Hello,

We sell robot construction kits online to families and schools. For next autumn we want a new lead model: a two-legged robot that the customer builds from the kit, programs, and sends walking across the floor. We plan on 100,000 kits a year.

It has to work with what our customers own. That means holes on an 8 mm grid, 4.8 mm snap pins and cross axles, and our six-contact plugs with the latch to one side. The controller needs four motor and four sensor ports, a display and keys. The robot should notice things in front of it and obey our infrared handset. Builders will reuse the drives, so each must give 0.2 N m at its output.

Built, it should stand within 300 mm each way, to fit a shelf, and weigh no more than 850 g with cells. On a hard, level floor indoors it should cover at least half a metre a minute without falling over. It runs on ordinary AA cells at 9 V nominal, draws 5 W on average while walking, and should last 3 hours on a set.

Returns eat our margin. Most come from models built the wrong way round, pieces that drop off, and drives ruined by a child holding a leg. Everything the customer builds must go together and come apart by hand, cell changes included. A leg held still must not damage the drive or make it hot; EN 62115 applies. The packed kit must survive a 1 m drop by the courier.

We need it for €80 ex works, without cells, to sell at €249.

We assume that you have the usual toy maker's set-up: moulding, stamping, turning, die casting, sheet metal and printing, in house or nearby, and suppliers for motors, electronics, rubber, springs, cables and packaging.

Regards,
Product management

# The design

**What walking asks of two legs**

A two-legged robot falls sideways first. I put the legs 80 mm apart and estimate 760 g, or 7.5 N. On one foot, that weight hangs 40 mm inside the ankle and tips it with 7.5 N x 40 mm = 0.30 N m. This is the main load case. The others are a leg held by hand, a pull on a cable, and the courier's drop.

**How many motors**

| Layout | Result at the brief's limits | Verdict |
|---|---|---|
| Two motors a leg, stacked | A 0.2 N m motor comes out 108 mm tall. Ankle 41, motors 216, controller 45 and head 22 make 324 mm, over 300, with twice the motors to pay for | no |
| One motor for both legs | The free leg's crank must lead at lift-off and lag at touch-down. One shaft cannot do both | no |
| One motor a leg, with a crank and link to the foot | 255 mm tall, two motors | chosen |

The cost aim also decides for two motors.

**One crank that rolls and twists the foot**

Each foot hangs on an ankle that rolls and twists. A link runs from a crank pin on the hub to a point 24 mm beside the ankle. The crank's rise and fall rolls the foot, which shifts the weight. Its fore and aft travel twists the foot, which swings the other leg forward.

- **Crank, 8 mm.** The twist is asin(8/24) = 19.5 degrees each way. The free foot advances 2 x 80 x sin 19.5° = 53 mm.
- **Link force.** The leaning link has a lever of 22 mm about the ankle, so it carries 0.30 N m / 22 mm = 14 N.
- **Hub torque.** 14 N x 8 mm = 0.11 N m, against 0.2 rated. A 16 mm crank would need 0.22.

Both links sit on the right of their legs, so the legs are built alike. Only the toe and heel frames, the edge blocks and the hip pins change sides. That leaves fewer ways to build it wrong. The price is that the right ankle is pushed with 7.5 + 13.6 = 21 N, while the left one is pulled with about 6 N. The ankle, link and keel pins therefore get steeper, higher lips than the rest.

**Feet that stay out of each other's way**

Each foot is three 40 x 56 mm frames in a row, 119 mm long. Toe and heel frames are set 16 mm outward. At full twist the toe's inner corner then stays 10 mm on its own side of the midline; in a straight row it would cross by 5 mm.

An inner edge block brings the sole to 4 mm from the midline while the foot points straight ahead. The free foot must push the weight over that last stretch, so its crank runs 40 degrees ahead at lift-off.

One foot beam joins the ankle's stem to two side rails, with six pins shared between both ends of the frame. The 21 N bends the stem with about 12 MPa (21 N x 13 mm / 23 mm³), where ABS yields at about 40 MPa. The pockets' sharp corners and the repeated steps are not in this sum, so the stem's life has to be tested.

**The leg motor**

A bought can motor gives 7900 rpm free and 0.012 N m stalled. Spur wheels of 44/11 x 22/9 x 22/11 x 27/11 make 48:1. At an assumed 70 % efficiency the hub gives 0.012 x 48 x 0.7 = 0.40 N m stalled and 7900/48 = 165 rpm free. A step takes half a turn in 2 s, or 15 rpm.

For the price, the wheels are moulded and turn on plain steel pins, without ball bearings. The hub's 10 mm journal runs in a 2.55 mm long boss in each housing half. The link pulls 16 mm from the motor's middle, which loads the nearer boss with about 50 N: 50 / (10 x 2.55) = 2 MPa.

A slotted wheel and a light barrier count 15 slots x 2 edges x 12 turns = 360 a hub turn. The controller needs this to hold the cranks' lead and lag.

A held leg stalls the motor at 1.8 A. A thermal cut-out in the can, and a controller that cuts a motor after 2 s without encoder counts, are meant to keep it cool. The resettable fuse holds 1.1 A, but is sure to trip only at about twice that, so it guards against a short circuit and not a stall. There is no slip clutch.

**Frame, hips and head**

The motors stand upright as the legs' bones. Beams in front and behind carry the keel, from which the ankle hangs. Two 13-hole beams join the motors on top, a frame joins their front lugs, and four rails carry the controller.

The controller is 112 x 72 x 45 mm. Six AA cells lie side by side in its base, and four sockets fit across each end at 12 mm pitch. Arms and hands are ornaments.

The head is laid out for two infrared lamps and one receiver. An opaque shield parts them behind a dark visor, so that the receiver sees reflections and not the lamps.

**Pieces, materials and moulds**

Nine frames a robot are 900,000 a year, so moulds pay. Beams of stamped steel would be thinner than the 8 mm grid and need spacers at every pin.

| Pieces | Material | Process | What it asks of the shape |
|---|---|---|---|
| Frames, beams, connectors | ABS | injection moulding | parted at mid height, 0.6° draft, pockets between holes; slides for crossing holes |
| Pins, axles, link rings, keel hangers | acetal | injection moulding | parted lengthwise; pins have slit ends so that their lips spring |
| Ankle posts, idlers, motor pinions, hand gears | PA6 | injection moulding | wheels drawn along their axis, ankle posts parted along the pin; PA6 runs against acetal in the ankle and most of the gear train |
| Hub gears, step gears, encoder wheels | acetal | injection moulding | gates where their stubs clear the next wheel, or are trimmed flush |
| Motor, controller and head shells, keys | ABS | injection moulding | parted at the seams, slides for pin holes and ports |
| Visor | polycarbonate | injection moulding | polished; dye that passes infrared |
| Key mat | silicone | compression moulding | carbon pills moulded in |
| Four kinds of circuit board | FR4 | machine placed | keyed plugs for loose leads |

**Bought parts and cables**

Can motors, steel pins, screws, sockets, plugs, display, speaker and cell contacts are bought. Three flat six-core cables do all the wiring outside. The motors' cables arch beside the controller and run under it to the rear ports. The head's cable drops behind the back, runs forward between the rails and climbs to a front port.

**Building and service**

We screw the motors, controller and head together, so the customer never handles the gear trains. The can motor is held at both ends, which should help in a drop. The customer pins the legs, joins them at the hips, lays the head's cable between the rails, and adds controller, head and arms.

To change cells, both motor cables are unplugged and the upper body is pulled off four pins, one end at a time, at an estimated 35 N.

**Check against the brief**

- **300 mm each way:** met; 255 high, 212 wide over twisted feet, about 260 deep over the head's cable.
- **850 g:** 760 g estimated; to be weighed.
- **0.5 m a minute:** the body gains 53 mm in two steps, or 4 s, which is 0.8 m a minute without slip; to be tested, as is balance. No tilt or foot sensor notices a fall.
- **0.2 N m a drive:** met by calculation, with 0.40 N m stalled at 9 V and 0.32 at the cells' average of 7.2 V; heating, and the torque on tired cells, to be tested.
- **9 V, 5 W, 3 hours:** six fresh cells give 9 V, but about 7.2 V on average. 5 W / 7.2 V x 3 h = 2.1 Ah, and alkaline cells give about 1.5 Ah at this current, so 3 hours will be missed; to be tested. The 5 W is itself an estimate, to be measured in walking. Question to product management: would about 2 hours do, or rechargeable cells of 2.5 Ah?
- **Grid, plugs, four and four ports, display, keys:** all drawn as asked, with holes 8 mm apart, 4.8 mm pins in 4.9 mm bores, and six-contact plugs with the latch to one side. The grip on customers' own pieces is to be tested.
- **Obstacles and handset:** the head has its board, shield and visor, but the lamps and receiver must still be added to the model; range to be tested. One receiver cannot tell where the handset is.
- **By hand:** to be tested; the pins are meant to let go at 15 to 50 N. Cell changes are awkward, since the cover faces the rails.
- **Built the wrong way round:** less likely, not ruled out. Straight and L beams work either way up, but toe and heel frames can be set to the wrong side, and the motors' cables can be swapped. Each cell change unplugs those cables, and the controller, which has no power while off, cannot tell a new set of cells. So at every start, before it walks, its software (not in the model yet) must turn one leg at a time, and show on the display which leg should move and where its toe and heel frames belong. The count of the cranks is lost with the power too, and the slotted wheel has no zero mark. So the builder holds the robot up and stops each leg by key where its sole is level and its toe points furthest to the robot's right: there the crank pin is at the rear, where the gait begins. Whether the eye sets it closely enough for balance is to be tested.
- **Pieces dropping off:** missed; to be tested. The firm pins are meant to hold about 50 N, or 30 N while they swivel. That is twice walking's 14 N, before any wear, but a stalled motor can load the link with 0.4 N m / 8 mm = 50 N, so a held foot may come off its link. The two ring pins that swivel in each foot beam need a catch that hands can open; room for the link's must be found, since the sole's frame covers its hole. The pull, highest near the crank's dead centres, has to be worked out for the catches and for the keel's pins, which may come off next.
- **Held leg, EN 62115:** missed; to be tested. At stall I estimate 50 MPa in the worst teeth. Without a clutch, a child who forces the hub can still strip them. A slip clutch that passes the rated 0.2 N m must go between motor and slotted wheel, where the count still follows the hub; its form and its room there have to be worked out, and it costs money. Forced from the hub, it slips only at about 0.2 N m / 0.7² = 0.41 N m, as much as at stall, so the teeth must be tested with the tightest clutch. Its heat must be tested without the 2 s cut, since the fuse lets half the stall current, 0.9 A, pass.
- **1 m drop:** to be tested.
- **€80:** not costed; pieces, moulds and bought parts must be priced before release, clutches and catches included. Two motors, plain bearings, moulded gears and repeated pieces serve it.
- **Other trade-offs:** the back key stops the motors; there is no separate emergency stop and no brake.

The model below still lacks the clutches, the catches, the head's lamps and receiver, and the software for the start. All of them hold up its release.

design.py (build123d, millimetres) builds the pieces and their assembly, and ends with product, the parts list, where each made piece names the folder of its shop programs. Its other words: bodies: what moves as one, the first standing still; joins: how the copies of a body hold; joints: a tree, each at 0 in the pose drawn; flexible: thin and springy; loops: pins that close a linkage; couples: gears, screws, belts and cables; cables: drawn only; order: each copy with the way it comes from, and how far; show: about six seconds of the product at work; yearly: how many are made in a year; spec: the ratings, loads, sizes and flows of such a product; drives: what moves each axis; balances: it walks, flies, swims or balances. Part 1 of 3:

FILE: design.py
"""Two-motor walking robot, built from the pieces of a robot construction kit. x is forward, y to its left, z up."""
import math
from collections import defaultdict
from functools import cache

from build123d import *


M = 8
BEAM_W, BEAM_T = 7.4, 7.8
BORE = 4.9
RECESS_D, RECESS_H = 6, 0.8
SHOULDER = BEAM_T / 2 - RECESS_H  # from the middle of a hole to the face that a pin's lip catches on
RING_D, POCKET_W, WEB = 7.1, 5.2, 2  # the cored pockets between two holes
CROSS_D, CROSS_ARM = 4.9, 1.9  # a cross hole at its mouth; the draft closes it until its waist grips the axle's arms by 0.02
SOCKET_ARM = 1.98  # the same for a blind cross socket, which is twice as deep
AXLE_D, AXLE_ARM, AXLE_PLAY = 4.8, 1.84, 0.2
WINDOW_W, WINDOW_H = 1.6, 4.4  # beside a cross hole
RELIEF_W, RELIEF_AT = 1.1, (3.4, 4.4)  # the T slot that lets a beam's cross hole spring
PIN_D, PIN_BORE, PIN_L = 4.8, 3, 7.9
COLLAR_D, COLLAR_H = 5.8, 0.8
LIP_H, LIP_LAND = 0.8, 0.1
# Rise and ramp angle of the lips. The kit's pins pull out by hand with about 15 N; the firm ones, which walking pulls at with 14 N, with about 50 N
LIP, FIRM_LIP, RIDGE = (0.2, 35), (0.3, 60), (0.2, 20)
SLIT_W, SLIT_L = 1, 6
MIDDLE_SLIT = (2.5, 13)  # in a long pin, under its ridge
STAND_OFF = 0.8  # a ring pin's shoulder, which keeps link and ankle posts 1.2 over the foot when their pins cock
RIB_D, RIB_W = 4.97, 0.8  # friction ribs
STUD_H = 1.6
TUBE_D, TUBE_L = 7.2, 11.9  # the legs of an angle connector
POST_BORE_END = 4.5
FRAME_X, FRAME_Y = 2 * M, 3 * M  # corner holes of the 5 x 7 frame
FRAME_TUBE_D, FRAME_POCKET_END = 6.8, 12.4
BEND = math.degrees(math.atan2(4, 3))  # bent beam: the 3-4-5 angle
STRUT_ANGLE = 112.5
DRAFT, BOSS_DRAFT = 0.6, 1.2
WALL = 1.2

# ---- Trim
PANEL_L, PANEL_T, PANEL_SKIN, PANEL_FIELD = 87.8, 7.6, 1.3, (72, 7.4, 0.25)
CHEEK = [(-27.5, 3.8), (24, 3.8), (26.5, -0.2), (15, -16), (-24, -16), (-27.5, -9)]
CHEEK_CURVE = [(-4, 3.9), (-10.5, 2.6), (-17, -1.6)]
CHEEK_SKIN, CHEEK_HOLE, CHEEK_RECESS_Z = 1.4, (-16, -12.4), 0.4
GUARD_TOP = [(4.5, 11), (25, 8.9), (42.5, 3.2), (47.7, -7.5), (50.8, -20.5)]  # shoulder fairing, seen from the side
GUARD_UNDER = [(4.5, 8.7), (24.6, 6.6), (40.9, 1.4), (45.5, -8.1), (48.5, -20.9)]
GUARD_W, GUARD_TIP_W, GUARD_DRAFT = 24, 16.5, 1.3
GUARD_FIN = [(38, 0), (43, 0), (46.6, -6.3), (41.4, -5)]
HAND_GEAR_TEETH, HAND_GEAR_RIM, HAND_GEAR_BEVEL = 36, 25, 0.87
DRUM_D, DRUM_WELL, DRUM_L, DRUM_WINDOW = 30.4, 27, 19.8, (8, 11)
SPROCKET_D, SPROCKET_BARREL, SPROCKET_TEETH, SPROCKET_T, SPROCKET_TOOTH = 40.6, 31, 10, 3.6, 5.6
STUB_AT, STUB_ANGLE = 7, 45  # middle of the sprocket's pin holes, ahead of its teeth

# ---- Leg motor: x forward, y up from the hub, z to the robot's right
HUB_D, HUB_FACE_D, HUB_DOME, BARREL_W = 23.6, 14, (10.1, 2.6), 3.7
JOURNAL_D, JOURNAL_L, JOURNAL_PLAY, SPLINE, HUB_CORE = 10, 4.1, 0.2, (6.9, 4), (5.2, 8.2)
BEARING_D, BEARING_Z, BARREL_ROOM = 12.8, (1.35, 3.9), 2.6  # the boss in each housing half that the journal runs in
HOOK_AT, HOOK_T, HOOK_W, HOOK_L, HOOK_BARB, HOOK_NOSE = 3.5, (1, 0.75), 2.2, 4.2, 0.35, 1.2  # the hub gear's hooks, which hold the discs
HOOK_WINDOW = (3.1, 4.4)
CASE = [(-19.8, 46), (-19.8, 5), (-11, -2), (4, 8), (4, 35), (-4.2, 45), (-4.2, 46)]
CASE_W, SKIRT_W, SKIRT_Y, CASE_RIM, CASE_RIM_W = 8.6, 11.8, 37, 0.6, 3.5
BODY = [(-28.5, 44), (-4.2, 44), (-4.2, 82.7), (-40.7, 82.7), (-40.7, 60.4)]
BODY_W, BODY_TOP, LID_W, LID_PANEL_W = 17, 84, 18.4, 20.5
LID_R, LID_EDGE, BLOCK_CHAMFER = (2, 4), 0.8, 1.2  # the front corners, below and above
WHITE = [(-29.9, 43.7), (-26, 50), (-34, 60.5), (-34, 78), (-17, 78), (-13, 84), (-42, 84), (-42, 60)]
LID = [(-29.5, 44), (-4.2, 44), (-4.2, 84), (-12.8, 84), (-16.9, 77.9), (-33.9, 77.9), (-33.9, 60.5), (-25.8, 50)]
LID_PANEL = [(-24.5, 47), (-8.5, 47), (-8.5, 76), (-12, 79), (-35.5, 79), (-35.5, 60)]
LID_GROOVES, GROOVE_X, GROOVE_PITCH, GROOVE_Y = 5, -29.6, 2.6, (64, 80)
HEAD_X, HEAD_TOP, HEAD_W = (-35.6, -12.4), 93.3, 11.6  # the block round the socket
NECK_X, NECK_TOP, NECK_W, HEAD_R = (-34.3, -14.2), 96, 8.3, 1.2
REAR_LUG, FRONT_LUG = (-3 * M, 3 * M), (0, 8 * M)  # their middle holes
HIP_X, HIP_Y = (-5 * M, -M), 10 * M  # the two rows of pin holes on top
PLUG_X = -23
CASE_SCREWS, LID_SCREWS = [(1.3, 32.6), (1.3, 15), (-17, 19.5)], [(-8.6, 80), (-25.8, 46.1)]
TOP_SCREW = (-7.6, 72.6)  # under the lid, it shuts the housing round the socket and the can
SCREW_D, SCREW_HEAD, SCREW_HEAD_H, PILOT_D, BOSS_D = 1.8, 3.4, 1.5, 1.45, 4
LID_EAR_D, LID_EAR_Z, LID_SEAT_Z = 5.5, 15.9, 16.8  # the lid's screws are sunk in these ears
WHITE_PEG, PEG_D, PRESS = (-37.6, 79.6), 2.2, 0.04
# Spur train of 44/11 x 22/9 x 22/11 x 27/11 = 48:1, with two idlers
PRESSURE_ANGLE, ADDENDUM, DEDENDUM, BACKLASH = 25, 1, 1.25, 0.1
FINE, COARSE = 0.5, 0.7
Z_HUB, Z_LOW_IDLER, Z_PINION, Z_WHEEL, Z_HIGH_IDLER, Z_ENCODER_PINION, Z_ENCODER, Z_MOTOR = 27, 20, 11, 22, 17, 9, 44, 11
TRAIN = [  # from the hub up: shaft, module, teeth that it meets, its own, direction from the shaft before
    ("low idler", COARSE, Z_HUB, Z_LOW_IDLER, 122), ("third wheel", COARSE, Z_LOW_IDLER, Z_PINION, 85),
    ("second wheel", COARSE, Z_WHEEL, Z_PINION, 100), ("high idler", COARSE, Z_WHEEL, Z_HIGH_IDLER, 101),
    ("encoder wheel", COARSE, Z_HIGH_IDLER, Z_ENCODER_PINION, 123), ("rotor", FINE, Z_ENCODER, Z_MOTOR, 112)]
HUB_GEAR_W, WHEEL_W, PINION_W, MOTOR_PINION_W, ENCODER_PINION_W, STEP = 4.6, 2.2, 4.8, 3.6, 2.9, 2.4
ENCODER_Z, ENCODER_SLOTS, ENCODER_TRACK = 12.3, 15, (6.8, 9.2)  # 15 slots x 2 edges x 12 turns: 1 degree at the hub
ARBOR_D, ARBOR_BORE, GEAR_BORE, ARBOR_L, LONG_ARBOR_L, ARBOR_GRIP, GEAR_DISH = 2, 2.1, 2.15, 14, 20, 2.8, 1.1
GATE_AT, GATE_POCKET = 3.8, (2, 0.6)  # the step gear's face passes 0.2 from its neighbour, so its gate lies in a pocket
ENCODER_BORE, ENCODER_SEAT, ENCODER_ROOM = 2.1, 2.05, 24.2  # the fine first mesh has closer fits, and 0.6 of room round its wheel
CAN_D, CAN_FLATS, CAN_L, CAN_CAP, CAN_BOSS, CAN_BOSS_H, CAN_SHAFT, CAN_SHAFT_L, CAN_Z = 24, 17, 25, 5, 8, 2, 2, 6, 10  # made to order for the kit
SHAFT_FLAT, PINION_PRESS = 0.3, 0.06
ENCODER_BOARD, ENCODER_BOARD_AT, ENCODER_BOARD_LEAN = (11, 28.4, 1), (-33.6, 54.7), 36.7
FORK, FORK_AT = (4, 6, 9.4), (2.8, 10.7)
GUIDE_PLAY, GUIDE_LIP, GUIDE_WALL = 0.05, 0.6, 1.1  # the grooves that hold the board's edges
ENCODER_HEADER, MOTOR_HEADER = (-3.3, 1.7), (0, 13.7)  # their mouths on the board

# ---- Six-contact modular socket and plug, with the latch to one side; z points out of the mouth
JACK_W, JACK_LOW, JACK_HIGH, JACK_L = 11.8, 6.4, 8.9, 14
JACK_FLANGE, JACK_FLANGE_AT = 1, (-2.6, -1.4)
PLUG_W, PLUG_H, PLUG_IN, PLUG_OUT = 9.6, 6.6, 11, 1.6
LATCH_X, LATCH_W, LATCH_H = 2.2, 3, 3.4
CABLE_T, CABLE_W = 2.2, 6
JACK_PEGS = (2.4, 3, 3.5)  # a socket's two holes in the board: diameter, half their span, distance behind the mouth

# ---- Keyed plugs for the leads inside: pitch, and the header's height and depth
LEAD, POWER = (1.5, 3.5, 5), (2.5, 5.8, 8)  # Pico-SPOX 1.5 and Economy Power 2.5, side entry
LEAD_D, POWER_LEAD_D = 0.9, 1.3

# ---- Controller: z from its underside
BRICK_X, BRICK_Y, BRICK_H, BAND = 56, 32, 40, 4
BRICK_WALL, SEAM, CHAMFER_H, SIDE_Y = 1.4, 15, 11, 31.6
PAD_X, PAD_Y, PAD_LOW, PAD_LEG_X, PAD_LEG_LOW = 36.3, 35.95, 12, (12, 28), 4
PAD_LEG_Y = 34.9  # the legs stand back, so that a motor's plug can be drawn past them
SIDE_HOLES = [(2 * M, 36), (3 * M, 36), (4 * M, 36), (4 * M, 28), (4 * M, 20)]
FOOT_X, FOOT_HOLES = 6 * M, (M, 2 * M, 3 * M)
HOOD_X, HOOD_H, HOOD_EDGE, NOSE_X, NOSE_LOW, TRIM_R = -4, 44.7, 2, 41, 36, 2.8
WINDOW, DISPLAY = (-49.5, -15.5, -25, 25), (-51, -14, -26, 26)
COVER_X, COVER_T, LATCH_AT = 44, 1.3, 20
LATCH_Y, CATCH_Z, ARM_W, ARM_T, BARB, BARB_ANGLE = 30.9, 11, 6, (1.6, 1), 0.6, 55  # the cover's latches, thicker at the root
BAY_X, BAY_Y, BAY_H, CELL_PITCH, CELL_Z = 43.7, 27.6, 16.1, 14.5, 8.7
CELL_D, CELL_L, CELL_NUB, CELL_NUB_H = 14.3, 50.3, 5.1, 1.2  # IEC LR6
CONTACT_T, CONTACT_H, RIB_LIP, RIB_LIP_Y = 0.4, 14.7, 1.7, (25.4, 26.5)
CONTACT_BEAD, LANCE, TAG = 0.45, (3, 7, 0.6), (2, 2.8)
MAIN_Z, MAIN_T, MAIN_X, MAIN_Y, MAIN_TONGUE, MAIN_WIDE = 19.5, 1.6, 54.2, 27.5, (-26, 16, -33.5), (-39, 29.4)
SUPPLY_HEADER, SPEAKER_HEADER = (-15, 26), (1, 21.5)  # their mouths on the main board
MAIN_SCREWS = [(x, y) for x in (-2 * CELL_PITCH, 2 * CELL_PITCH) for y in (-21.5, 21.5)]
BRICK_BOSS_D, BRICK_PILOT_D, BRICK_CLEAR_D = 4.8, 1.7, 2.4  # for ST2.2 screws
MOTOR_PORTS, SENSOR_PORTS = (-23, -11, 1, 13), (-18, -6, 6, 18)
PORT_Z = MAIN_Z + MAIN_T + JACK_LOW
USB, USB_X = (13.1, 5.7, 14), -15  # USB-A receptacle
MINI_USB, MINI_USB_Y = (7.7, 3.9, 9), 24  # USB mini-B receptacle
CARD, CARD_X = (13.8, 1.9, 14.5), 5  # microSD holder
USB_PEGS, MINI_USB_PEGS, CARD_PEGS = (2.3, 6.55, 9.3), (1, 2.2, 5.9), (1, 4, 4)
SPEAKER_Z, GRILLE_PITCH = 27.5, 2.4
SPEAKER_D = 20  # outside diameter
SPEAKER_H = 4  # depth over all
SPEAKER_RIM = 1.6  # width of the gasket on the rim
SPEAKER_RIM_H = 0.5  # gasket thickness
SPEAKER_TRAY = 2  # basket depth, rim to floor
SPEAKER_FLOOR = 14.6  # diameter of the basket's floor
SPEAKER_CUP = 10  # magnet cup diameter
SPEAKER_VENT = 1.6  # vents in the floor
KEY_X, BACK_KEY_AT, KEY_Z, KEY_H, KEY_GAP = 16, (0.5, -20), 37.6, 3.2, 0.2
KEY_FLANGE, KEY_FLANGE_T, KEY_TRAVEL, PILL_D, PILL_T = 1, 1, 0.5, 2.5, 0.5
KEY_LAMP, KEY_LAMP_WINDOW = 6, 3.6  # status lights under the gaps between the keys
CENTRE_KEY = [(-4, -4), (4, -4), (4, 4), (-4, 4)]
POINTED_KEY = [(4.3, -4), (7.3, -7), (16, -2), (16, 2), (7.3, 7), (4.3, 4)]
SIDE_KEY = [(-4, 4.3), (4, 4.3), (7, 7.3), (4.5, 14.5), (-4.5, 14.5), (-7, 7.3)]
BACK_KEY = [(-3.5, -7), (3.5, -7), (3.5, 4), (0.5, 7), (-3.5, 7)]
KEY_REACH = 9.5
KEY_BOARD = [(-13, 17), (-13, -16), (-5.5, -16), (-5.5, -26), (8, -26), (16, -17), (37, -17), (37, 17)]
KEY_BOARD_Z, KEY_BOARD_T, MAT_T, MAT_PEG_D, DOME_D, PLUNGER_D, PLUNGER_SQUEEZE = 32.8, 1.2, 1, 3.6, 7, 3.3, 0.3
STACK_AT, STACK_WAYS, STACK_PITCH, STACK_BASE, STACK_PIN = (-1.5, 1.5), 6, 2.54, 3.2, (0.64, 6)  # the header between the two boards
FLEX, FLEX_X, FLEX_WAYS = (9, 2, 5), -12.5, 6  # the socket for the display's flat tail, 1 mm pitch
KEY_SCREWS = [(0, 12.5), (0, -9.4), (32.5, 12.5), (32.5, -12.5)]
HOOD_SCREWS, HOOD_SCREW_Z, HOOD_BOSS_Z = [(-38, 28.2), (-38, -28.2)], 37, 39
HOOD_PEGS = [(-10, 21), (-10, -21)]
NOSE_SCREWS, NOSE_SCREW_Z, NOSE_BOSS_Z = [(48.2, 27.9), (48.2, -27.9)], 32.8, 34.8
SKIRT_SCREWS, SKIRT_SCREW_Z, SKIRT_BOSS_Z = [(48.5, 0), (-48.5, 0)], 13, 11

# ---- Infrared sensor: x to the robot's left, y up, z forward
EYE_W, EYE_H, EYE_BACK, EYE_SEAM, EYE_SIDE, EYE_FRONT = 54, 22, 5, 12, 23.5, 27
EYE_REAR, EYE_CAP, EYE_NECK, EYE_CHEEK, EYE_FLARE = -19.5, -2.5, 19.2, (11.3, 6.8, -15.5), 4
EYE_TUBE_X, EYE_TUBE_D, EYE_TUBE_END, EYE_MOUNT_Y = 16, 6.6, -3.3, -15.3
EYE_PAD, EYE_BLEND, EYE_NOTCH, EYE_TONGUE = 0.8, 3, (24.6, 1.4, 6.6), (7, 5, 3)
VISOR_EDGE, VISOR_FIELD, CAP_EDGE = 0.8, [(-5.5, 27.5), (-3, 20), (3, 20), (5.5, 27.5)], 1.2
EYE_BOARD, VISOR_PILOT_D, EYE_HEADER = (50, 18, 1), 1.58, (0, 1)
LAMP_X, RECEIVER_AT, RECEIVER_TUBE = 21.5, (0, 4.4), (8.8, 6.2)  # 5 mm lamps
SHIELD_WALL, SHIELD_INSET, PARTITION_X = 1.2, 1.6, 12
CAP_HOOK_X, CAP_HOOK_W, CAP_CATCH, CAP_BARB = (7.05, 8.2), 5, -7.5, 0.6  # the two hooks that hold the cap against the cable's pull

# ---- Skeleton
SOLE = BEAM_T / 2
ANKLE_Z = SOLE + 2 * M + STAND_OFF
HUB_Z = ANKLE_Z + 4 * M
LEG_Y, CRANK, SWIVEL = 5 * M, M, 3 * M
HIP_Z = HUB_Z + 11 * M
BRICK_Z = HIP_Z + 1.5 * M
PAD_Z = BRICK_Z + 36
COLLAR_Z = PAD_Z + 5 * M
STANDS_ON = "right"  # the foot that stays on the floor while the robot takes its step
CRANK_POSE = 5  # the crank pins stand this far below the rear, where both soles lie flat
STEP_TURN = 180 + 2 * CRANK_POSE
PUSH_OFF = (30, 70)  # turns of the standing and the free leg's crank: the free foot pushes the weight over the standing one before it lifts
GAIT = [(0, 0), PUSH_OFF, tuple(STEP_TURN - turn for turn in PUSH_OFF), (STEP_TURN, STEP_TURN)]

CUT, KEEP = Mode.SUBTRACT, Mode.INTERSECT
X, Y, Z = Vector(1, 0, 0), Vector(0, 1, 0), Vector(0, 0, 1)


# ======== Sketches and features that the pieces share

def outline(points, radius=0.0, inset=0.0):
    """A polygon, moved in by inset, with round corners."""
    with BuildSketch() as sketch:
        area = sum(a[0] * b[1] - a[1] * b[0] for a, b in zip(points, [*points[1:], points[0]]))
        Polygon(*(points if area > 0 else points[::-1]), align=None)
        if inset:
            offset(amount=-inset, kind=Kind.INTERSECTION)
        if radius:
            fillet(sketch.vertices(), radius)
    return sketch.sketch


def rect(x0, x1, y0, y1, radius=0.0):
    return outline([(x0, y0), (x1, y0), (x1, y1), (x0, y1)], radius)


def plate(length, width, radius=0.0):
    return rect(-length / 2, length / 2, -width / 2, width / 2, radius)


def discs(diameter, *centres):
    with BuildSketch() as sketch:
        with Locations(*(centres or [(0, 0)])):
            Circle(diameter / 2)
    return sketch.sketch


def bar(width, *runs):
    """Round-ended strips, each from one point to another."""
    with BuildSketch() as sketch:
        for start, end in runs:
            run = Vector(end) - Vector(start)
            with Locations(Vector(start) + run / 2):
                SlotCenterToCenter(run.length, width, rotation=math.degrees(math.atan2(run.Y, run.X)))
    return sketch.sketch


def cross(across, arm):
    with BuildSketch() as sketch:
        Rectangle(across, arm)
        Rectangle(arm, across)
    return sketch.sketch


def prism(sketch, start, end, mode=Mode.ADD, plane=Plane.XY, draft=DRAFT):
    """Extrudes the sketch from the height start, where it has its size, to end, narrowing by the draft."""
    base, solids = plane.offset(start), []
    for face in sketch.faces():
        solid = extrude(base * face, end - start, dir=plane.z_dir, mode=Mode.PRIVATE).solid()
        walls = [f for f in solid.faces() if abs(f.normal_at().dot(plane.z_dir)) < 0.5]
        solids.append(solid.draft(walls, base, math.copysign(draft, end - start)) if draft else solid)
    add(solids, mode=mode)


def slab(sketch, start, end, mode=Mode.ADD, plane=Plane.XY):
    prism(sketch, start, end, mode, plane, draft=0)


def both_ways(sketch, middle=0.0, half=BEAM_T / 2):
    """A body that is drafted to both sides of its parting."""
    prism(sketch, middle, middle + half)
    prism(sketch, middle, middle - half)


def turned(points, axis=Axis.Z, mode=Mode.ADD):
    """Revolves (radius, height) about Z, or (length, radius) about X."""
    revolve(Plane.XZ * outline(points), axis, mode=mode)


def lean(depth):
    return depth * math.tan(math.radians(DRAFT))


def at(origin, x=X, z=Z):
    return Plane(origin, x, z).location


def polar(radius, angle):
    return Vector(radius * math.cos(math.radians(angle)), radius * math.sin(math.radians(angle)))


@cache
def pin_hole(through=True):
    """A hole of one module along z with its recesses; if not through, drafted from +z and ending at the lip's face."""
    waist = 0 if through else -SHOULDER - 0.4
    half = [(BORE / 2, waist), (BORE / 2 + lean(SHOULDER - waist), SHOULDER), (RECESS_D / 2, SHOULDER), (RECESS_D / 2 + 0.02, M / 2), (0, M / 2)]
    with BuildPart() as hole:
        turned(half + ([(r, -z) for r, z in half[:0:-1]] if through else [(0, waist)]))
    return hole.part


@cache
def cross_hole(half=M / 2):
    with BuildPart() as hole:
        for side in (1, -1):
            prism(cross(CROSS_D + 2 * lean(half - M / 2), CROSS_ARM + 2 * lean(half - M / 2)), side * half, 0)
    return hole.part


@cache
def cross_socket():
    """A blind cross hole that opens toward +x, its mouth at the origin."""
    with BuildPart() as hole:
        prism(cross(CROSS_D + 0.1, SOCKET_ARM), 0, -BEAM_T, plane=Plane.YZ)
    return hole.part


def waisted(span):
    with BuildSketch() as sketch:
        Rectangle(span - 2, POCKET_W)
        with Locations((span / 2, 0), (-span / 2, 0)):
            Circle(RING_D / 2, mode=CUT)
    return sketch.sketch


@cache
def pocket():
    """The cored pocket on the +z side between two neighbouring holes along x."""
    with BuildPart() as core:
        prism(waisted(M), M / 2, WEB / 2)
    return core.part


def cut(tool, places):
    add([place * tool for place in places], mode=CUT)


def pockets(rows, plane=Plane.XY, sides=(1, -1)):
    cut(pocket(), [plane.location * at((Vector(a) + Vector(b)) / 2, Vector(b) - Vector(a), Z * side)
                   for row in rows for a, b in zip(row, row[1:]) for side in sides])


def beam_holes(rows, crosses=(), plane=Plane.XY):
    """Rows of holes with the pockets between them; those in crosses take an axle."""
    cut(pin_hole(), [plane.location * Pos(p) for p in dict.fromkeys(p for row in rows for p in row) if p not in crosses])
    if crosses:
        for row in rows:
            for point, neighbour in zip(row, [*row[1:], row[-2]]):
                if point in crosses:
                    cut(cross_hole(), [plane.location * at(point, Vector(neighbour) - Vector(point))])
    pockets(rows, plane)


def row(count, start=(0, 0), angle=0):
    return [tuple(round(v, 6) for v in (Vector(start) + polar(k * M, angle)))[:2] for k in range(count)]


def ramp(foot, lip):
    """Half the section of a lip's rear ramp and its crest."""
    (rise, angle), r = lip, PIN_D / 2
    crest = foot + rise / math.tan(math.radians(angle))
    return [(foot, r), (crest, r + rise), (crest + LIP_LAND, r + rise)]


def pin_end(start, length=PIN_L, lip=LIP):
    """Half the section of a pin from start to its lip, which has a lead-in, and a ramp that lets go."""
    end, r = start + length, PIN_D / 2
    return [(start + COLLAR_H, COLLAR_D / 2), (start + COLLAR_H, r), *ramp(end - LIP_H, lip), (end, r - 0.05), (end, PIN_BORE / 2)]


def crescents(start, end, way, lip):
    """Trims a lip or ridge to two crescents, which fit the bore when the pin's halves spring in this way by its rise."""
    reach = lip[0] + 0.02
    slab(plate(M, M) - bar(PIN_D, ((-reach, 0), (reach, 0))), start, end, CUT, Plane((0, 0, 0), way, X))


def slit(end, way=Y, lip=LIP):
    """Slits a pin's end, so that its lips can spring in this way."""
    inward = -math.copysign(1, end)
    slab(bar(SLIT_W, ((end + inward * (SLIT_L - SLIT_W / 2), 0), (end, 0))), -M / 2, M / 2, CUT, Plane((0, 0, 0), X, X.cross(way)))
    crescents(end + inward * (LIP_H + 0.3), end - inward, way, lip)


def solid_pin(root, start, lip=LIP, way=Y):
    """A pin along +x that grows out of another body at root; its module begins at start."""
    turned([(root, 0), (root, COLLAR_D / 2), *pin_end(start, lip=lip), (start + COLLAR_H, PIN_BORE / 2 - lean(PIN_L)), (start + COLLAR_H, 0)], Axis.X)
    slit(start + PIN_L, way, lip)


def axle(start, end):
    """A cross axle along x with chamfered ends."""
    with BuildPart() as rod:
        slab(cross(AXLE_D + 1, AXLE_ARM), start, end, plane=Plane.YZ)
        r = AXLE_D / 2
        turned([(start, 0), (start, r - 0.5), (start + 0.5, r), (end - 0.5, r), (end, r - 0.5), (end, 0)], Axis.X, KEEP)
    return rod.part


def teeth(module, count):
    """An involute wheel with a tooth on +x."""
    pitch, angle = module * count / 2, math.radians(PRESSURE_ANGLE)
    base, tip, root = pitch * math.cos(angle), pitch + ADDENDUM * module, pitch - DEDENDUM * module
    low = max(base, root)

    def half(r):
        roll = math.acos(min(base / r, 1))
        return math.degrees((math.pi * module - BACKLASH) / (4 * pitch) + math.tan(angle) - angle - math.tan(roll) + roll)

    with BuildSketch() as sketch:
        with BuildLine():
            for k in range(count):
                a, b = 360 * k / count, 360 * (k + 1) / count
                for side in (-1, 1):
                    ThreePointArc(*(polar(r, a + side * half(r)) for r in (low, (low + tip) / 2, tip)))
                    if low > root:
                        Line(polar(root, a + side * half(low)), polar(low, a + side * half(low)))
                Line(polar(tip, a - half(tip)), polar(tip, a + half(tip)))
                Line(polar(root, a + half(low)), polar(root, b - half(low)))
        make_face()
    return sketch.sketch


# ======== Beams, frames and connectors

L_ROWS = [row(3), row(5, angle=-90)]
FOOT_ROWS = [row(7, (0, -FRAME_Y), 90), row(3), row(5, (0, -FRAME_Y)), row(5, (0, FRAME_Y))]
BENT_ROWS = [row(7, (-6 * M, 0)), row(3, angle=BEND)]
FRAME_HOLES = [(x, y) for x in (-FRAME_X, FRAME_X) for y in (-FRAME_Y, -M, M, FRAME_Y)]
FRAME_SIDE_HOLES = ([at((s * FRAME_X, y, 0), Y, X * s) for s in (1, -1) for y in (-2 * M, 0, 2 * M)]
                    + [at((x, s * FRAME_Y, 0), X, Y * s) for s in (1, -1) for x in (-M, 0, M)])


def beam(rows, crosses=()):
    with BuildPart() as part:
        for holes in rows:
            both_ways(bar(BEAM_W, (holes[0], holes[-1])))
        beam_holes(rows, crosses)
    return part.part


def make_beam(holes):
    return beam([row(holes)])


def make_l_beam():
    return beam(L_ROWS)


def make_foot_beam():
    """The ankle's stem and the two side rails are one piece, so that pins at both ends of the frame take the ankle's moment"""
    return beam(FOOT_ROWS)


def make_bent_beam():
    ends, (near, far) = [BENT_ROWS[0][:2], BENT_ROWS[1][:0:-1]], RELIEF_AT
    with BuildPart() as relief:
        for side in (1, -1):
            prism(rect(CROSS_D / 2 - 0.3, far, -RELIEF_W / 2, RELIEF_W / 2) + rect(near, far, -POCKET_W / 2 + 0.4, POCKET_W / 2 - 0.4), side * M / 2, 0)
    with BuildPart() as bent:
        add(beam(BENT_ROWS, [end for end, _ in ends]))
        cut(relief.part, [at(end, Vector(neighbour) - Vector(end)) for end, neighbour in ends])
    return bent.part


def make_frame():
    with BuildPart() as tube_pocket:  # between two face holes, on both sides of the cross tube
        prism(waisted(2 * M), M / 2, WEB / 2)
        Cylinder(FRAME_TUBE_D / 2, M, rotation=(90, 0, 0), mode=CUT)
    with BuildSketch() as window:  # with a groove at each side hole, where the pin's lip opens
        Rectangle(2 * FRAME_X - BEAM_W, 2 * FRAME_Y - BEAM_W)
        with GridLocations(0, 2 * M, 1, 3):
            Rectangle(2 * (FRAME_X - SHOULDER), RECESS_D)
        with GridLocations(M, 0, 3, 1):
            Rectangle(RECESS_D, 2 * (FRAME_Y - SHOULDER))
    with BuildPart() as frame:
        both_ways(plate(2 * FRAME_X + BEAM_W, 2 * FRAME_Y + BEAM_W, BEAM_W / 2))
        for side in (1, -1):
            prism(window.sketch, side * M / 2, 0, CUT)
        cut(pin_hole(), [Pos(p) for p in FRAME_HOLES])
        cut(pin_hole(False), FRAME_SIDE_HOLES)
        cut(tube_pocket.part, [at((x, y, 0), Y, Z * s) for x in (-FRAME_X, FRAME_X) for y in (-2 * M, 0, 2 * M) for s in (1, -1)])
        for s in (1, -1):
            end = Plane((0, s * FRAME_Y, 0), X, Y * s)
            pockets([row(3, (-M, 0))], end, [1])
            prism(plate(2 * FRAME_POCKET_END, POCKET_W) - bar(RING_D, ((-M, 0), (M, 0))), M / 2, WEB / 2, CUT, end)
    return frame.part


def make_sleeve():
    with BuildPart() as sleeve:
        both_ways(discs(BEAM_W))
        cut(pin_hole(), [Pos()])
    return sleeve.part


def make_edge_block():
    """Two cross holes, and a round one across them."""
    with BuildPart() as block:
        both_ways(bar(BEAM_W, ((-M, 0), (M, 0))))
        cut(cross_hole(), [Pos(-M, 0), Pos(M, 0)])
        cut(pin_hole(), [at((0, 0, 0), X, Y)])
        for side in (1, -1):  # windows let the cross holes grip
            for x in (-M, M):
                slab(Pos(x, 0) * plate(WINDOW_W, WINDOW_H), 0, side * M / 2, CUT, Plane.XZ)
    return block.part


def make_cross_block():
    """A cross hole along z, and one module on a round hole along y."""
    r = BEAM_W / 2
    with BuildPart() as block:
        both_ways(discs(BEAM_W))
        both_ways(rect(0, M, -r + 0.6, r - 0.6), half=r - 0.6)
        with BuildPart() as eye:
            both_ways(rect(M - r - 1, M + r + 1, -BEAM_T / 2, BEAM_T / 2))
            with Locations((M, 0, 0)):
                Cylinder(r, M + 1, rotation=(90, 0, 0), mode=KEEP)
        cut(cross_hole(), [Pos()])
        cut(pin_hole(), [at((M, 0, 0), X, Y)])
    return block.part


def connector(legs, sockets):
    """A round hole with a leg in each of these directions, and cross sockets in those."""
    with BuildPart() as body:
        both_ways(discs(BEAM_W))
        for angle in legs:
            slab(discs(TUBE_D), 0, TUBE_L, plane=Plane((0, 0, 0), Z, polar(1, angle)))
        cut(pin_hole(), [Pos()])
        cut(cross_socket(), [at(polar(TUBE_L, angle), polar(1, angle)) for angle in sockets])
    return body.part


def make_connector(*legs):
    return connector(legs, legs)


def socket_windows(side):
    """The lengths of the slanted cross socket that open to this side: the middle third to +z, the other two to -z."""
    along, third = Plane((0, 0, 0), polar(1, STRUT_ANGLE), Z * side), BEAM_T / 3
    with BuildPart() as windows:
        for start, end in ([(1, 2)] if side > 0 else [(-1, 1), (2, 3)]):
            window = [(TUBE_L - k * third, s * CROSS_D / 2) for k, s in ((start, 1), (end, 1), (end, -1), (start, -1))]
            prism(outline(window, inset=-lean(M / 2)), M / 2, -CROSS_D / 2, plane=along)
        grip = AXLE_ARM - PRESS / 2
        slab(plate(4 * M, M) - plate(4 * M, grip), -grip / 2, -M / 2, CUT, along)
    return windows.part


def make_bent_connector():
    """No slide runs aslant, so the mould's halves form the slanted cross socket through three staggered windows"""
    with BuildPart() as bent:
        add(connector((0, STRUT_ANGLE), [0]))
        add([socket_windows(1), socket_windows(-1)], mode=CUT)
    return bent.part


def make_joiner():
    with BuildPart() as joiner:
        both_ways(discs(TUBE_D), half=PIN_L)
        cut(cross_hole(PIN_L), [Pos()])
    return joiner.part


def make_ring_pin():
    with BuildPart() as ring:
        both_ways(discs(BEAM_W))
        solid_pin(0, M / 2 + STAND_OFF, FIRM_LIP)
        cut(pin_hole(), [Pos()])
    return ring.part


def make_crank_pin():
    """A ring pin that is slit in the plane of the link, so that both halves take the link's force on edge"""
    with BuildPart() as ring:
        both_ways(discs(BEAM_W))
        solid_pin(0, M / 2, FIRM_LIP, Z)
        cut(pin_hole(), [Pos()])
    return ring.part


def make_ankle_post():
    """A ring on a stem, whose pin snaps into the keel: the ankle is pulled while the robot stands on its left foot"""
    start = 1.5 * M
    with BuildPart() as post:
        both_ways(discs(BEAM_W))
        slab(discs(TUBE_D), 0, TUBE_L, plane=Plane.YZ)
        solid_pin(TUBE_L, start, FIRM_LIP)
        prism(discs(PIN_BORE - 2 * lean(PIN_L)), start + COLLAR_H, POST_BORE_END, CUT, Plane.YZ)
        cut(pin_hole(), [Pos()])
    return post.part


def make_keel_hanger():
    with BuildPart() as hanger:
        both_ways(bar(BEAM_W, ((-M, 0), (0, 0))))
        solid_pin(0, M / 2, FIRM_LIP)
        beam_holes([row(2, (-M, 0))], [(-M, 0)])
    return hanger.part


# ======== Pins and axles, along x from the collar

def make_pin(modules=2, ribs=False):
    far = PIN_L + (modules - 2) * M
    long_end = pin_end(0, far)
    if modules > 2:  # a ridge springs into the recesses between the second and the third piece
        long_end[2:2] = [*ramp(PIN_L - LIP_H, RIDGE), (M + RECESS_H, PIN_D / 2)]
    with BuildPart() as pin:
        turned([*long_end, (0, PIN_BORE / 2 - lean(far)), *[(-x, r) for x, r in pin_end(0)[::-1]]], Axis.X)
        if modules > 2:
            slab(bar(SLIT_W, [(x, 0) for x in MIDDLE_SLIT]), -M / 2, M / 2, CUT)
            crescents(M - 1.2, M + 1, Y, RIDGE)
        if ribs:
            for side in (1, -1):
                slab(rect(-PIN_L + 2, far - 2, side * (PIN_D / 2 - 0.3), side * RIB_D / 2), -RIB_W / 2, RIB_W / 2)
        slit(-PIN_L)
        slit(far, Z if modules > 2 else Y)  # a long pin's end is slit across its middle slit
    return pin.part


def make_axle_pin():
    with BuildPart() as pin:
        add(axle(-PIN_L + 0.1, COLLAR_H))
        solid_pin(0, 0)
    return pin.part


def make_stud_pin():
    with BuildPart() as pin:
        turned([(-STUD_H, 0), (-STUD_H, PIN_D / 2 - 0.2), (0, PIN_D / 2), (0, 0)], Axis.X)
        solid_pin(0, 0)
    return pin.part


def make_axle(modules, stop=False):
    with BuildPart() as rod:
        add(axle(-0.5 if stop else AXLE_PLAY, modules * M - AXLE_PLAY))
        if stop:
            turned([(-COLLAR_H - 0.1, 0), (-COLLAR_H - 0.1, COLLAR_D / 2), (0, COLLAR_D / 2), (0, 0)], Axis.X)
    return rod.part


def make_barrel():
    """An axle of four modules, whose second module is round."""
    with BuildPart() as barrel:
        add(axle(AXLE_PLAY, 4 * M - AXLE_PLAY))
        slab(discs(AXLE_D + 0.1), M, 2 * M, plane=Plane.YZ)
    return barrel.part


# ======== Panels and hands

STUBS = [tuple(polar(s * M, STUB_ANGLE))[:2] for s in (1, -1)]
PANEL_EDGE_HOLES = [at((k * M, s * M, 0), X, Y * s) for s in (1, -1) for k in range(-3, 4)]


def make_back_panel():
    with BuildPart() as panel:
        slab(bar(PANEL_T, ((-M, 0), (M, 0))), -PANEL_L / 2, PANEL_L / 2, plane=Plane.YZ)
        prism(plate(7 * M, 2 * (M - SHOULDER)), M / 2, PANEL_SKIN - PANEL_T / 2, CUT)  # hollow toward the front
        prism(plate(8.7 * M, BEAM_W), M / 2, PANEL_SKIN - PANEL_T / 2, CUT)
        slab(plate(*PANEL_FIELD[:2]), -M / 2, PANEL_FIELD[2] - PANEL_T / 2, CUT)  # sunk field
        cut(pin_hole(), [Pos(x, y) for x in (-4 * M, 4 * M) for y in (-M, M)])
        cut(pin_hole(False), PANEL_EDGE_HOLES)
        for s in (1, -1):
            end = Plane((s * 5 * M, 0, 0), Y, X * s)
            cut(pin_hole(False), [end.location * Pos(p) for p in row(3, (-M, 0))])
            pockets([row(3, (-M, 0))], end, [1])
    return panel.part


def cheek_section(under, reach=0):
    """What lies inside the cheek's skin, from so far under its face."""
    curve = [(y, z - under) for y, z in CHEEK_CURVE]
    with BuildSketch() as sketch:
        with BuildLine():
            ThreePointArc(*curve)
            Polyline(curve[0], (M + reach, curve[0][1]), (M + reach, -M - reach), (-2.5 * M - reach, -M - reach), (-2.5 * M - reach, curve[2][1]), curve[2])
        make_face()
    return sketch.sketch


def make_cheek(left=False):
    with BuildPart() as cheek:
        slab(cheek_section(0), -4 * M, 4 * M, plane=Plane.YZ)
        slab(cheek_section(CHEEK_SKIN, 1), -4 * M, 4 * M, CUT, Plane.YZ)
        prism(outline(CHEEK, 1.2), -M / 2, M, KEEP)
        prism(rect(-M - BEAM_W / 2, M + BEAM_W / 2, -SHOULDER, BEAM_W / 2), SHOULDER, -BEAM_W / 2)  # its beam
        cut(pin_hole(False), [at((x, 0, 0), X, Y) for x in (-M, 0, M)])
        prism(discs(BORE - 0.3, CHEEK_HOLE), M / 2, -M / 2, CUT)
        prism(discs(RECESS_D, CHEEK_HOLE), M / 2, CHEEK_RECESS_Z, CUT)
        slab(discs(BORE, (CHEEK_HOLE[0], -1)), BEAM_T / 2 - 0.2, M, CUT)
        if left:
            mirror(about=Plane.XY, mode=Mode.REPLACE)
    return cheek.part


def make_shoulder_guard(left=False):
    with BuildSketch() as section:
        with BuildLine():
            for curve in (GUARD_TOP, GUARD_UNDER):
                ThreePointArc(*curve[:3])
                ThreePointArc(*curve[2:])
            Line(GUARD_TOP[0], GUARD_UNDER[0])
            Line(GUARD_TOP[-1], GUARD_UNDER[-1])
        make_face()
    holes, fin_low, tip = row(3, (2 * M, 0)), GUARD_FIN[2][1], GUARD_UNDER[-1][1]
    with BuildPart() as guard:
        prism(section.sketch, 0, GUARD_W, draft=GUARD_DRAFT)
        slab(outline([(fin_low, GUARD_W), (tip - 1, GUARD_TIP_W), (tip - 1, GUARD_W + 1), (fin_low, GUARD_W + 1)]), 0, 7 * M, CUT, Plane.YZ)
        with BuildPart() as fin:
            slab(outline([(GUARD_FIN[0][0] + 2, 3), (GUARD_TOP[2][0] - 0.6, 2.4), *GUARD_FIN[2:], GUARD_FIN[0]]), GUARD_W - 2, GUARD_W)
            slab(outline([(4, GUARD_W - 1.5), (fin_low - 1, GUARD_W - 1), (fin_low - 1, GUARD_W), (4, GUARD_W)]), 0, 7 * M, KEEP, Plane.YZ)
        both_ways(bar(BEAM_W, (holes[0], holes[-1])))
        prism(outline([(2 * M - 2, 2), (4 * M + 2, 2), (4 * M + 2, 5), (3 * M, 7.6), (2 * M - 2, 8.8)]), 0, WEB)  # web from beam to skin
        beam_holes([holes])
        if left:
            mirror(about=Plane.XY, mode=Mode.REPLACE)
    return guard.part


def make_hand_gear():
    """Double bevel gear of module 1."""
    pitch, radius = 360 / HAND_GEAR_TEETH, HAND_GEAR_TEETH / 2
    tooth = [(radius - 1.2, -0.33), (radius + 1, -0.11), (radius + 1, 0.11), (radius - 1.2, 0.33)]
    levels = [(-BEAM_T / 2, HAND_GEAR_BEVEL), (-1.2, 0.995), (0, 1), (1.2, 0.995), (BEAM_T / 2, HAND_GEAR_BEVEL)]
    pins, crosses = [(-M, 0), (M, 0)], [(0, -M), (0, 0), (0, M)]
    with BuildPart() as gear:
        loft([Pos(0, 0, z) * outline([tuple(polar(r * size, (k + part) * pitch))[:2] for k in range(HAND_GEAR_TEETH) for r, part in tooth]) for z, size in levels], ruled=True)
        for side in (1, -1):
            prism(discs(HAND_GEAR_RIM + 2), side * M / 2, side * WEB / 2, CUT)
        for centre in pins + crosses:
            both_ways(discs(BEAM_W - 0.4, centre))
        cut(pin_hole(), [Pos(p) for p in pins])
        cut(cross_hole(), [Pos(p) for p in crosses])
    return gear.part


def make_drum():
    """A wheel rim without its tyre, along x."""
    end, rim, well = DRUM_L / 2, DRUM_D / 2, DRUM_WELL / 2
    half = [(4.4, well), (5, rim), (6.2, rim), (6.6, rim - 1), (8, rim - 1), (8.4, rim), (end, rim), (end, well - WALL), (WEB / 2, well - WALL - lean(end - WEB / 2)),
            (WEB / 2, BEAM_W / 2), (BEAM_T / 2, BEAM_W / 2 - 0.1), (BEAM_T / 2, 0)]
    with BuildPart() as drum:
        turned(half + [(-x, r) for x, r in half[::-1]], Axis.X)
        for side in (1, -1):
            prism(plate(*DRUM_WINDOW), side * rim, side * (well - 3), CUT)
        cut(cross_hole(), [at((0, 0, 0), Y, X)])
    return drum.part


def make_sprocket():
    with BuildSketch() as crown:
        Circle(SPROCKET_D / 2 - 2)
        with PolarLocations(SPROCKET_D / 2 - 2, SPROCKET_TEETH):
            RectangleRounded(4, SPROCKET_TOOTH, 1)
    with BuildPart() as sprocket:
        slab(crown.sketch, -SPROCKET_T / 2, SPROCKET_T / 2)
        both_ways(discs(SPROCKET_BARREL), half=PIN_L)
        for side in (1, -1):
            prism(discs(SPROCKET_BARREL - 3), side * M, side * WEB / 2, CUT, draft=2 * BOSS_DRAFT)
        both_ways(discs(BEAM_W - 0.4))
        prism(discs(BEAM_W + 0.6, *STUBS), 0, STUB_AT + BEAM_T / 2)
        cut(cross_hole(), [Pos()])
        prism(discs(RECESS_D - 0.2, *STUBS), -M / 2, STUB_AT - SHOULDER, CUT)
        cut(pin_hole(False), [Pos(x, y, STUB_AT) for x, y in STUBS])
    return sprocket.part


# ======== Leg motor

def gear_train():
    """For each shaft: where it stands, the angle that puts its teeth in mesh, and its turns for one of the shaft before."""
    shafts, centre, phase = {}, Vector(0, 0), CRANK_POSE
    for name, module, met, own, way in TRAIN:
        centre = centre + polar(module * (met + own) / 2, way)
        phase = way + 180 + 180 / own - (phase - way) * met / own
        shafts[name] = ((centre.X, centre.Y), phase, -met / own)
    return shafts


SHAFTS = gear_train()
CAN_AT, ENCODER_AT = SHAFTS["rotor"][0], SHAFTS["encoder wheel"][0]
GEAR_LOW = {"low idler": -HUB_GEAR_W / 2, "third wheel": -HUB_GEAR_W / 2, "second wheel": STEP - HUB_GEAR_W / 2, "high idler": 2 * STEP + 0.1, "encoder wheel": 2 * STEP - 0.3}
GEAR_HIGH = {"low idler": HUB_GEAR_W / 2, "third wheel": GEAR_LOW["third wheel"] + PINION_W + WHEEL_W - GEAR_DISH,
             "second wheel": GEAR_LOW["second wheel"] + PINION_W + WHEEL_W - GEAR_DISH, "high idler": GEAR_LOW["high idler"] + WHEEL_W}
ARBOR_TOP = {"low idler": CASE_W - 1.1, "third wheel": CASE_W - 1.1, "second wheel": CASE_W - 1.1, "high idler": SKIRT_W - 1.3, "encoder wheel": LID_W - 0.9}
MOUNT_Z = (CAN_Z + 0.05, SKIRT_W)  # the plate that centres the can motor
BOARD_PLANE = Plane((*ENCODER_BOARD_AT, ENCODER_Z + WHEEL_W / 2 - FORK_AT[1]), polar(1, ENCODER_BOARD_LEAN - 90), polar(1, ENCODER_BOARD_LEAN))
SKIRT = [(CASE[0][0], SKIRT_Y + 2), (CASE[0][0] + 2, SKIRT_Y), (BODY[1][0] - 2, SKIRT_Y), (BODY[1][0], SKIRT_Y + 2), (BODY[1][0], BODY[0][1] + 5), (CASE[0][0], BODY[0][1] + 5)]


def jack_outline(grow=0.0):
    return rect(-JACK_W / 2 - grow, JACK_W / 2 + grow, -JACK_LOW - grow, JACK_HIGH + grow)


def motor_room():
    """The room in a housing half, from the seam up to the motor's mounting plate."""
    long_case = [(CASE[0][0], CASE[0][1] + 3), *CASE[1:-1], (CASE[-1][0], CASE[-1][1] + 3)]
    with BuildPart() as room:
        prism(outline(long_case, inset=WALL), 0, CASE_W - WALL - 0.1)
        prism(discs(HUB_D + 0.6 + 2 * WALL), M + 1, BARREL_ROOM, CUT)
        prism(discs(HUB_D - 2 * WALL), 0, BARREL_ROOM)
        prism(outline(SKIRT, inset=WALL), 0, SKIRT_W - WALL - 0.1)
        prism(outline(BODY, inset=WALL), 0, SKIRT_W)
        prism(rect(HEAD_X[0] + WALL, HEAD_X[1] - WALL, HIP_Y, HEAD_TOP - 1.4), 0, HEAD_W - WALL - 0.1)
    return room.part


def socket_seat():
    """Half the seat of the socket, with the groove for its flange."""
    with BuildPart() as seat:
        for grow, (low, high) in ((0.15, (-M, 1)), (JACK_FLANGE + 0.15, JACK_FLANGE_AT)):
            prism(rect(PLUG_X - JACK_HIGH - grow, PLUG_X + JACK_LOW + grow, NECK_TOP + low - 0.1, NECK_TOP + high + 0.1), 0, JACK_W / 2 + grow - 0.05)
    return seat.part


def lid_plan():
    """The housing's wide part with the round front corners of its lid."""
    with BuildSketch() as plan:
        add(rect(WHITE[6][0], BODY[1][0], BODY[1][1], BODY_TOP))
        for radius, end in zip(LID_R, (0, -1)):
            fillet(plan.vertices().group_by(Axis.X)[-1].sort_by(Axis.Y)[end], radius)
    return plan.sketch


def hip_block(play=0.0):
    """The grey block round the rear pin holes, which stands through the white cover."""
    with BuildPart() as block:
        prism(rect(HIP_X[0] - M / 2 - play, HEAD_X[0] + 0.5, HIP_Y - SHOULDER - 2.6 - play, BODY_TOP + play), 0, SKIRT_W + play)
        chamfer(block.edges().group_by(Axis.Z)[-1].sort_by(Axis.Y)[0], BLOCK_CHAMFER)
    return block.part


def board_guides():
    """Two grooves for the edges of the encoder board."""
    back, front, wall = -GUIDE_PLAY, ENCODER_BOARD[2] + GUIDE_PLAY, -GUIDE_WALL - WALL / 2
    section = [(wall, -GUIDE_LIP), (back, -GUIDE_LIP), (back, GUIDE_PLAY), (front, GUIDE_PLAY), (front, -GUIDE_LIP), (front + GUIDE_WALL, -GUIDE_LIP), (front + GUIDE_WALL, WALL), (wall, WALL)]
    with BuildSketch() as guides:
        for side in (1, -1):
            add(outline([(x, side * (ENCODER_BOARD[0] / 2 + y)) for x, y in section]))
    return Pos(ENCODER_BOARD_AT) * Rot(0, 0, ENCODER_BOARD_LEAN) * guides.sketch

def make_motor_shell(left=False):
    (rear_x, rear_y), (front_x, front_y), r = REAR_LUG, FRONT_LUG, BEAM_W / 2
    rear_holes, front_holes = row(3, (rear_x, rear_y - M), 90), row(3, (front_x, front_y - M), 90)
    arbors = [SHAFTS[name][0] for name in GEAR_LOW]
    with BuildPart() as shell:
        prism(outline(CASE), 0, CASE_W)
        prism(outline(CASE, inset=-CASE_RIM) & rect(BODY[1][0] - 1, M, HUB_D / 2 - 1, BODY[1][1] + 3), 0, CASE_RIM_W)
        prism(discs(HUB_D + 0.6), CASE_W + 1, BARREL_W, CUT)
        prism(discs(HUB_D), 0, BARREL_W)
        prism(outline(SKIRT), 0, SKIRT_W)
        prism(outline(BODY), 0, BODY_W)
        prism(rect(WHITE[5][0] + 0.2, BODY[1][0], HIP_Y, BODY_TOP), 0, BODY_W)
        for span, top, width in ((HEAD_X, HEAD_TOP, HEAD_W), (NECK_X, NECK_TOP, NECK_W)):
            with BuildPart() as step:
                prism(rect(*span, HIP_Y, top), 0, width)
                fillet(step.edges().filter_by(Axis.Y).group_by(Axis.Z)[-1], HEAD_R)
        add(hip_block())
        for low, high in ((BODY[1][1] - 1, BODY[1][1] + LID_R[0]), (BODY_TOP - LID_R[1], BODY_TOP + 1)):
            prism(rect(BODY[1][0] - high + low + 1, 0, low, high) - lid_plan(), LID_W, SKIRT_W + 0.2, CUT, draft=2 * DRAFT)
        if not left:
            prism(rect(rear_x, CASE[0][0] + 0.6, rear_y - M - r + 1, rear_y + M + r - 1), 0, BEAM_T / 2)
            both_ways(bar(BEAM_W, (rear_holes[0], rear_holes[-1])))
        with BuildPart() as lug:
            both_ways(rect(BODY[1][0] - 2, front_x + r, front_y - M - r, front_y + M + r, r - 1), M)
        add(motor_room(), mode=CUT)
        prism(outline(BODY, inset=WALL), BODY_W, SKIRT_W, CUT)
        # The pin holes for the hip beams, in two blocks; the lips open into a slot below
        prism(rect(HIP_X[0] - 2, HEAD_X[0] + 0.5, HIP_Y - SHOULDER, BODY_TOP - 0.4), SKIRT_W, 0)
        prism(rect(HEAD_X[1] - 0.3, BODY[1][0] - 0.5, HIP_Y - SHOULDER, BODY_TOP - 0.4), SKIRT_W, 0)
        prism(discs(CAN_D + 1, CAN_AT) & rect(CAN_AT[0], 0, HIP_Y - SHOULDER - 1, HIP_Y - 0.5), 0, SKIRT_W, CUT)  # the can motor's corner slides through here
        for x in HIP_X:
            prism(rect(x - 2.9, x + 2.9, HIP_Y - SHOULDER - 1.2, HIP_Y - SHOULDER), 0, SKIRT_W - 0.9, CUT)
        cut(pin_hole(False), [at((x, HIP_Y, z), X, Y) for x in HIP_X for z in (0, M)])
        add(socket_seat(), mode=CUT)
        slab(discs(BEARING_D), *BEARING_Z)
        slab(discs(JOURNAL_D + JOURNAL_PLAY), 0, M, CUT)
        beam_holes([front_holes], [front_holes[1]], Plane.XY.offset(M))
        slab(rect(BODY[1][0] - 0.1, front_x - RECESS_D / 2 - 0.3, front_y - M - 2, front_y + M + 2), M + BEAM_T / 2, M + SHOULDER, CUT)  # groove beside the lug
        prism(board_guides(), SKIRT_W, 0)
        # Bosses for the lid's screws and the white cover's peg
        prism(discs(BOSS_D + 0.6, *LID_SCREWS, WHITE_PEG), SKIRT_W, BODY_W)
        slab(discs(LID_EAR_D + 0.2, *LID_SCREWS), LID_EAR_Z, BODY_W, CUT)
        prism(discs(PILOT_D, *LID_SCREWS), LID_EAR_Z, SKIRT_W - 0.6, CUT)
        prism(discs(PEG_D, WHITE_PEG), BODY_W, SKIRT_W + 1, CUT)
        prism(discs(BOSS_D, *CASE_SCREWS), CASE_W - 1, 0)
        prism(bar(BOSS_D + 0.2, (TOP_SCREW, (BODY[1][0] - BOSS_D / 2 - 0.5, TOP_SCREW[1]))), SKIRT_W, 0)
        prism(discs(PILOT_D + 0.03 if left else SCREW_D + 0.5, TOP_SCREW), 0, SKIRT_W, CUT)
        if left:  # it takes the screws and the arbors, and the encoder board stands on its ledge
            prism(discs(PILOT_D, *CASE_SCREWS), 0, CASE_W - 2, CUT)
            slab(rect(ENCODER_AT[0] - 3.5, BODY[1][0] - 0.6, BODY[0][1] + 0.6, ENCODER_AT[1] + 3.2), SKIRT_W - WALL - 0.1, SKIRT_W)
            for name, centre in zip(GEAR_LOW, arbors):
                end = (ARBOR_L if name in GEAR_HIGH else LONG_ARBOR_L) - ARBOR_TOP[name]
                foot, face = (SKIRT_W if centre[1] > SKIRT_Y else CASE_W) - 1, 0.1 - GEAR_LOW[name]
                prism(discs(BOSS_D + 0.2 + 4 * lean(foot - face), centre), foot, face, draft=BOSS_DRAFT)
                prism(discs(ARBOR_D + 0.02 + 2 * lean(end - face), centre), face, end - ARBOR_GRIP, CUT)
                slab(discs(ARBOR_D - PRESS / 2, centre), face, end, CUT)
            ledge = ENCODER_BOARD[1] / 2 - BOARD_PLANE.origin.Z
            slab(Pos(ENCODER_BOARD_AT) * Rot(0, 0, ENCODER_BOARD_LEAN) * rect(-GUIDE_WALL - WALL / 2, ENCODER_BOARD[2], -3, 3), ledge, ledge + WALL)
            mirror(about=Plane.XY, mode=Mode.REPLACE)
        else:  # it has the rear lug, and takes the screws' heads, the arbors' ends and the can motor's boss
            beam_holes([rear_holes], [rear_holes[1]])
            prism(discs(BOSS_D + 1.2, *CASE_SCREWS), CASE_W - 1, CASE_W - 2.6)
            prism(discs(SCREW_D + 0.35, *CASE_SCREWS), 0, CASE_W, CUT)
            slab(discs(SCREW_HEAD + 0.3, *CASE_SCREWS), CASE_W - WALL - 0.2, CASE_W, CUT)
            slab(outline([(-15.5, BODY[0][1] + 0.6), (-5, BODY[0][1] + 0.6), (-5, 53), (-13, 53), (-15.5, 51)]), SKIRT_W - WALL - 0.1, SKIRT_W)
            for name, centre in zip(GEAR_HIGH, arbors):
                prism(discs(BOSS_D + 0.2, centre), (SKIRT_W if centre[1] > SKIRT_Y else CASE_W) - 1, GEAR_HIGH[name] + 0.1)
                slab(discs(ARBOR_BORE, centre), 0, ARBOR_TOP[name] + 0.1, CUT)
            slab(rect(CAN_AT[0] - 9, CAN_AT[0] + 9, CAN_AT[1] - 6, BODY[2][1] - 0.6), *MOUNT_Z)
            slab(discs(CAN_BOSS + 0.1, CAN_AT), 0, BODY_W, CUT)
            prism(rect(CAN_AT[0] - 5, CAN_AT[0] + 5, CAN_AT[1] + CAN_FLATS / 2 + 0.05, CAN_AT[1] + CAN_FLATS / 2 + 1.4), MOUNT_Z[0] + 0.1, CAN_Z - 2.5)
            prism(board_guides(), SKIRT_W, SKIRT_W + 0.8, draft=20)  # lead-in for the encoder board
            prism(discs(ENCODER_ROOM, ENCODER_AT) & discs(BOSS_D + 3, LID_SCREWS[1]), BODY_W, SKIRT_W, CUT)
    return shell.part


def cover_room():
    """What the white cover leaves to the housing, to its lid, and to the socket and the pin holes."""
    with BuildPart() as room:
        prism(outline(BODY, inset=-0.08), 0, BODY_W)
        prism(outline([(WHITE[0][0] - 0.8, WHITE[0][1] - 1), (0, WHITE[0][1] - 1), (0, BODY_TOP + 1), (WHITE[5][0] + 0.3, BODY_TOP + 1), *WHITE[4:0:-1]], inset=-0.1), 0, LID_W + 1)
        prism(rect(HIP_X[0], 0, HIP_Y, BODY_TOP + 1), 0, SKIRT_W + 0.15)
        add(hip_block(0.15))
        prism(discs(LID_EAR_D + 0.7, LID_SCREWS[1]), 0, LID_W + 1)
    return room.part


def make_motor_cover(left=False):
    """The white band round the rear and top of the motor; it is pressed on by a peg, and the screwed lid's panel laps over it."""
    outer = [WHITE[0], (WHITE[5][0], WHITE[0][1]), *WHITE[5:]]
    with BuildPart() as cover:
        with BuildSketch() as plan:
            add(outline(outer))
            fillet(plan.vertices().group_by(Axis.X)[0], 2)
        prism(plan.sketch, 0, LID_W)
        fillet(cover.edges().group_by(Axis.Z)[-1], 1.3)
        add(cover_room(), mode=CUT)
        prism(discs(PEG_D + PRESS, WHITE_PEG), BODY_W, BODY_W - 3)
        if left:
            mirror(about=Plane.XY, mode=Mode.REPLACE)
    return cover.part


def make_motor_lid(left=False):
    with BuildPart() as lid:
        slab(lid_plan(), BODY_W, LID_W)
        fillet(lid.edges().group_by(Axis.Z)[-1], LID_EDGE)
        slab(outline(LID), BODY_W, LID_W, KEEP)
        slab(discs(LID_EAR_D, *LID_SCREWS), LID_EAR_Z, LID_W)
        prism(outline(LID_PANEL, 2), LID_W, LID_PANEL_W, draft=10)
        slab(outline([(-23.5, 49), (-10.3, 49), (-10.3, 76.5), (-32.6, 76.5), (-32.6, 61)]), BODY_W, LID_PANEL_W - 1.3, CUT)
        for k in range(LID_GROOVES):
            slab(bar(1, *[tuple((GROOVE_X + k * GROOVE_PITCH, y) for y in GROOVE_Y)]), LID_PANEL_W - 0.35, LID_PANEL_W, CUT)
        prism(discs(SCREW_HEAD + 0.25, *LID_SCREWS), LID_PANEL_W, LID_SEAT_Z, CUT)
        slab(discs(SCREW_D + 0.3, *LID_SCREWS), LID_EAR_Z, LID_W, CUT)
        if left:  # seat for the can motor's rear bearing
            prism(discs(CAN_BOSS + 2.6, CAN_AT), LID_PANEL_W - 1, CAN_L - CAN_Z)
            prism(discs(CAN_BOSS + 0.15, CAN_AT), CAN_L - CAN_Z, LID_PANEL_W - 1.3, CUT)
            mirror(about=Plane.XY, mode=Mode.REPLACE)
        else:  # seat for the encoder wheel's arbor
            prism(discs(BOSS_D + 0.4, ENCODER_AT), LID_PANEL_W - 1, ENCODER_Z + WHEEL_W + 0.1)
            slab(discs(ENCODER_SEAT, ENCODER_AT), 0, ARBOR_TOP["encoder wheel"] + 0.1, CUT)
    return lid.part
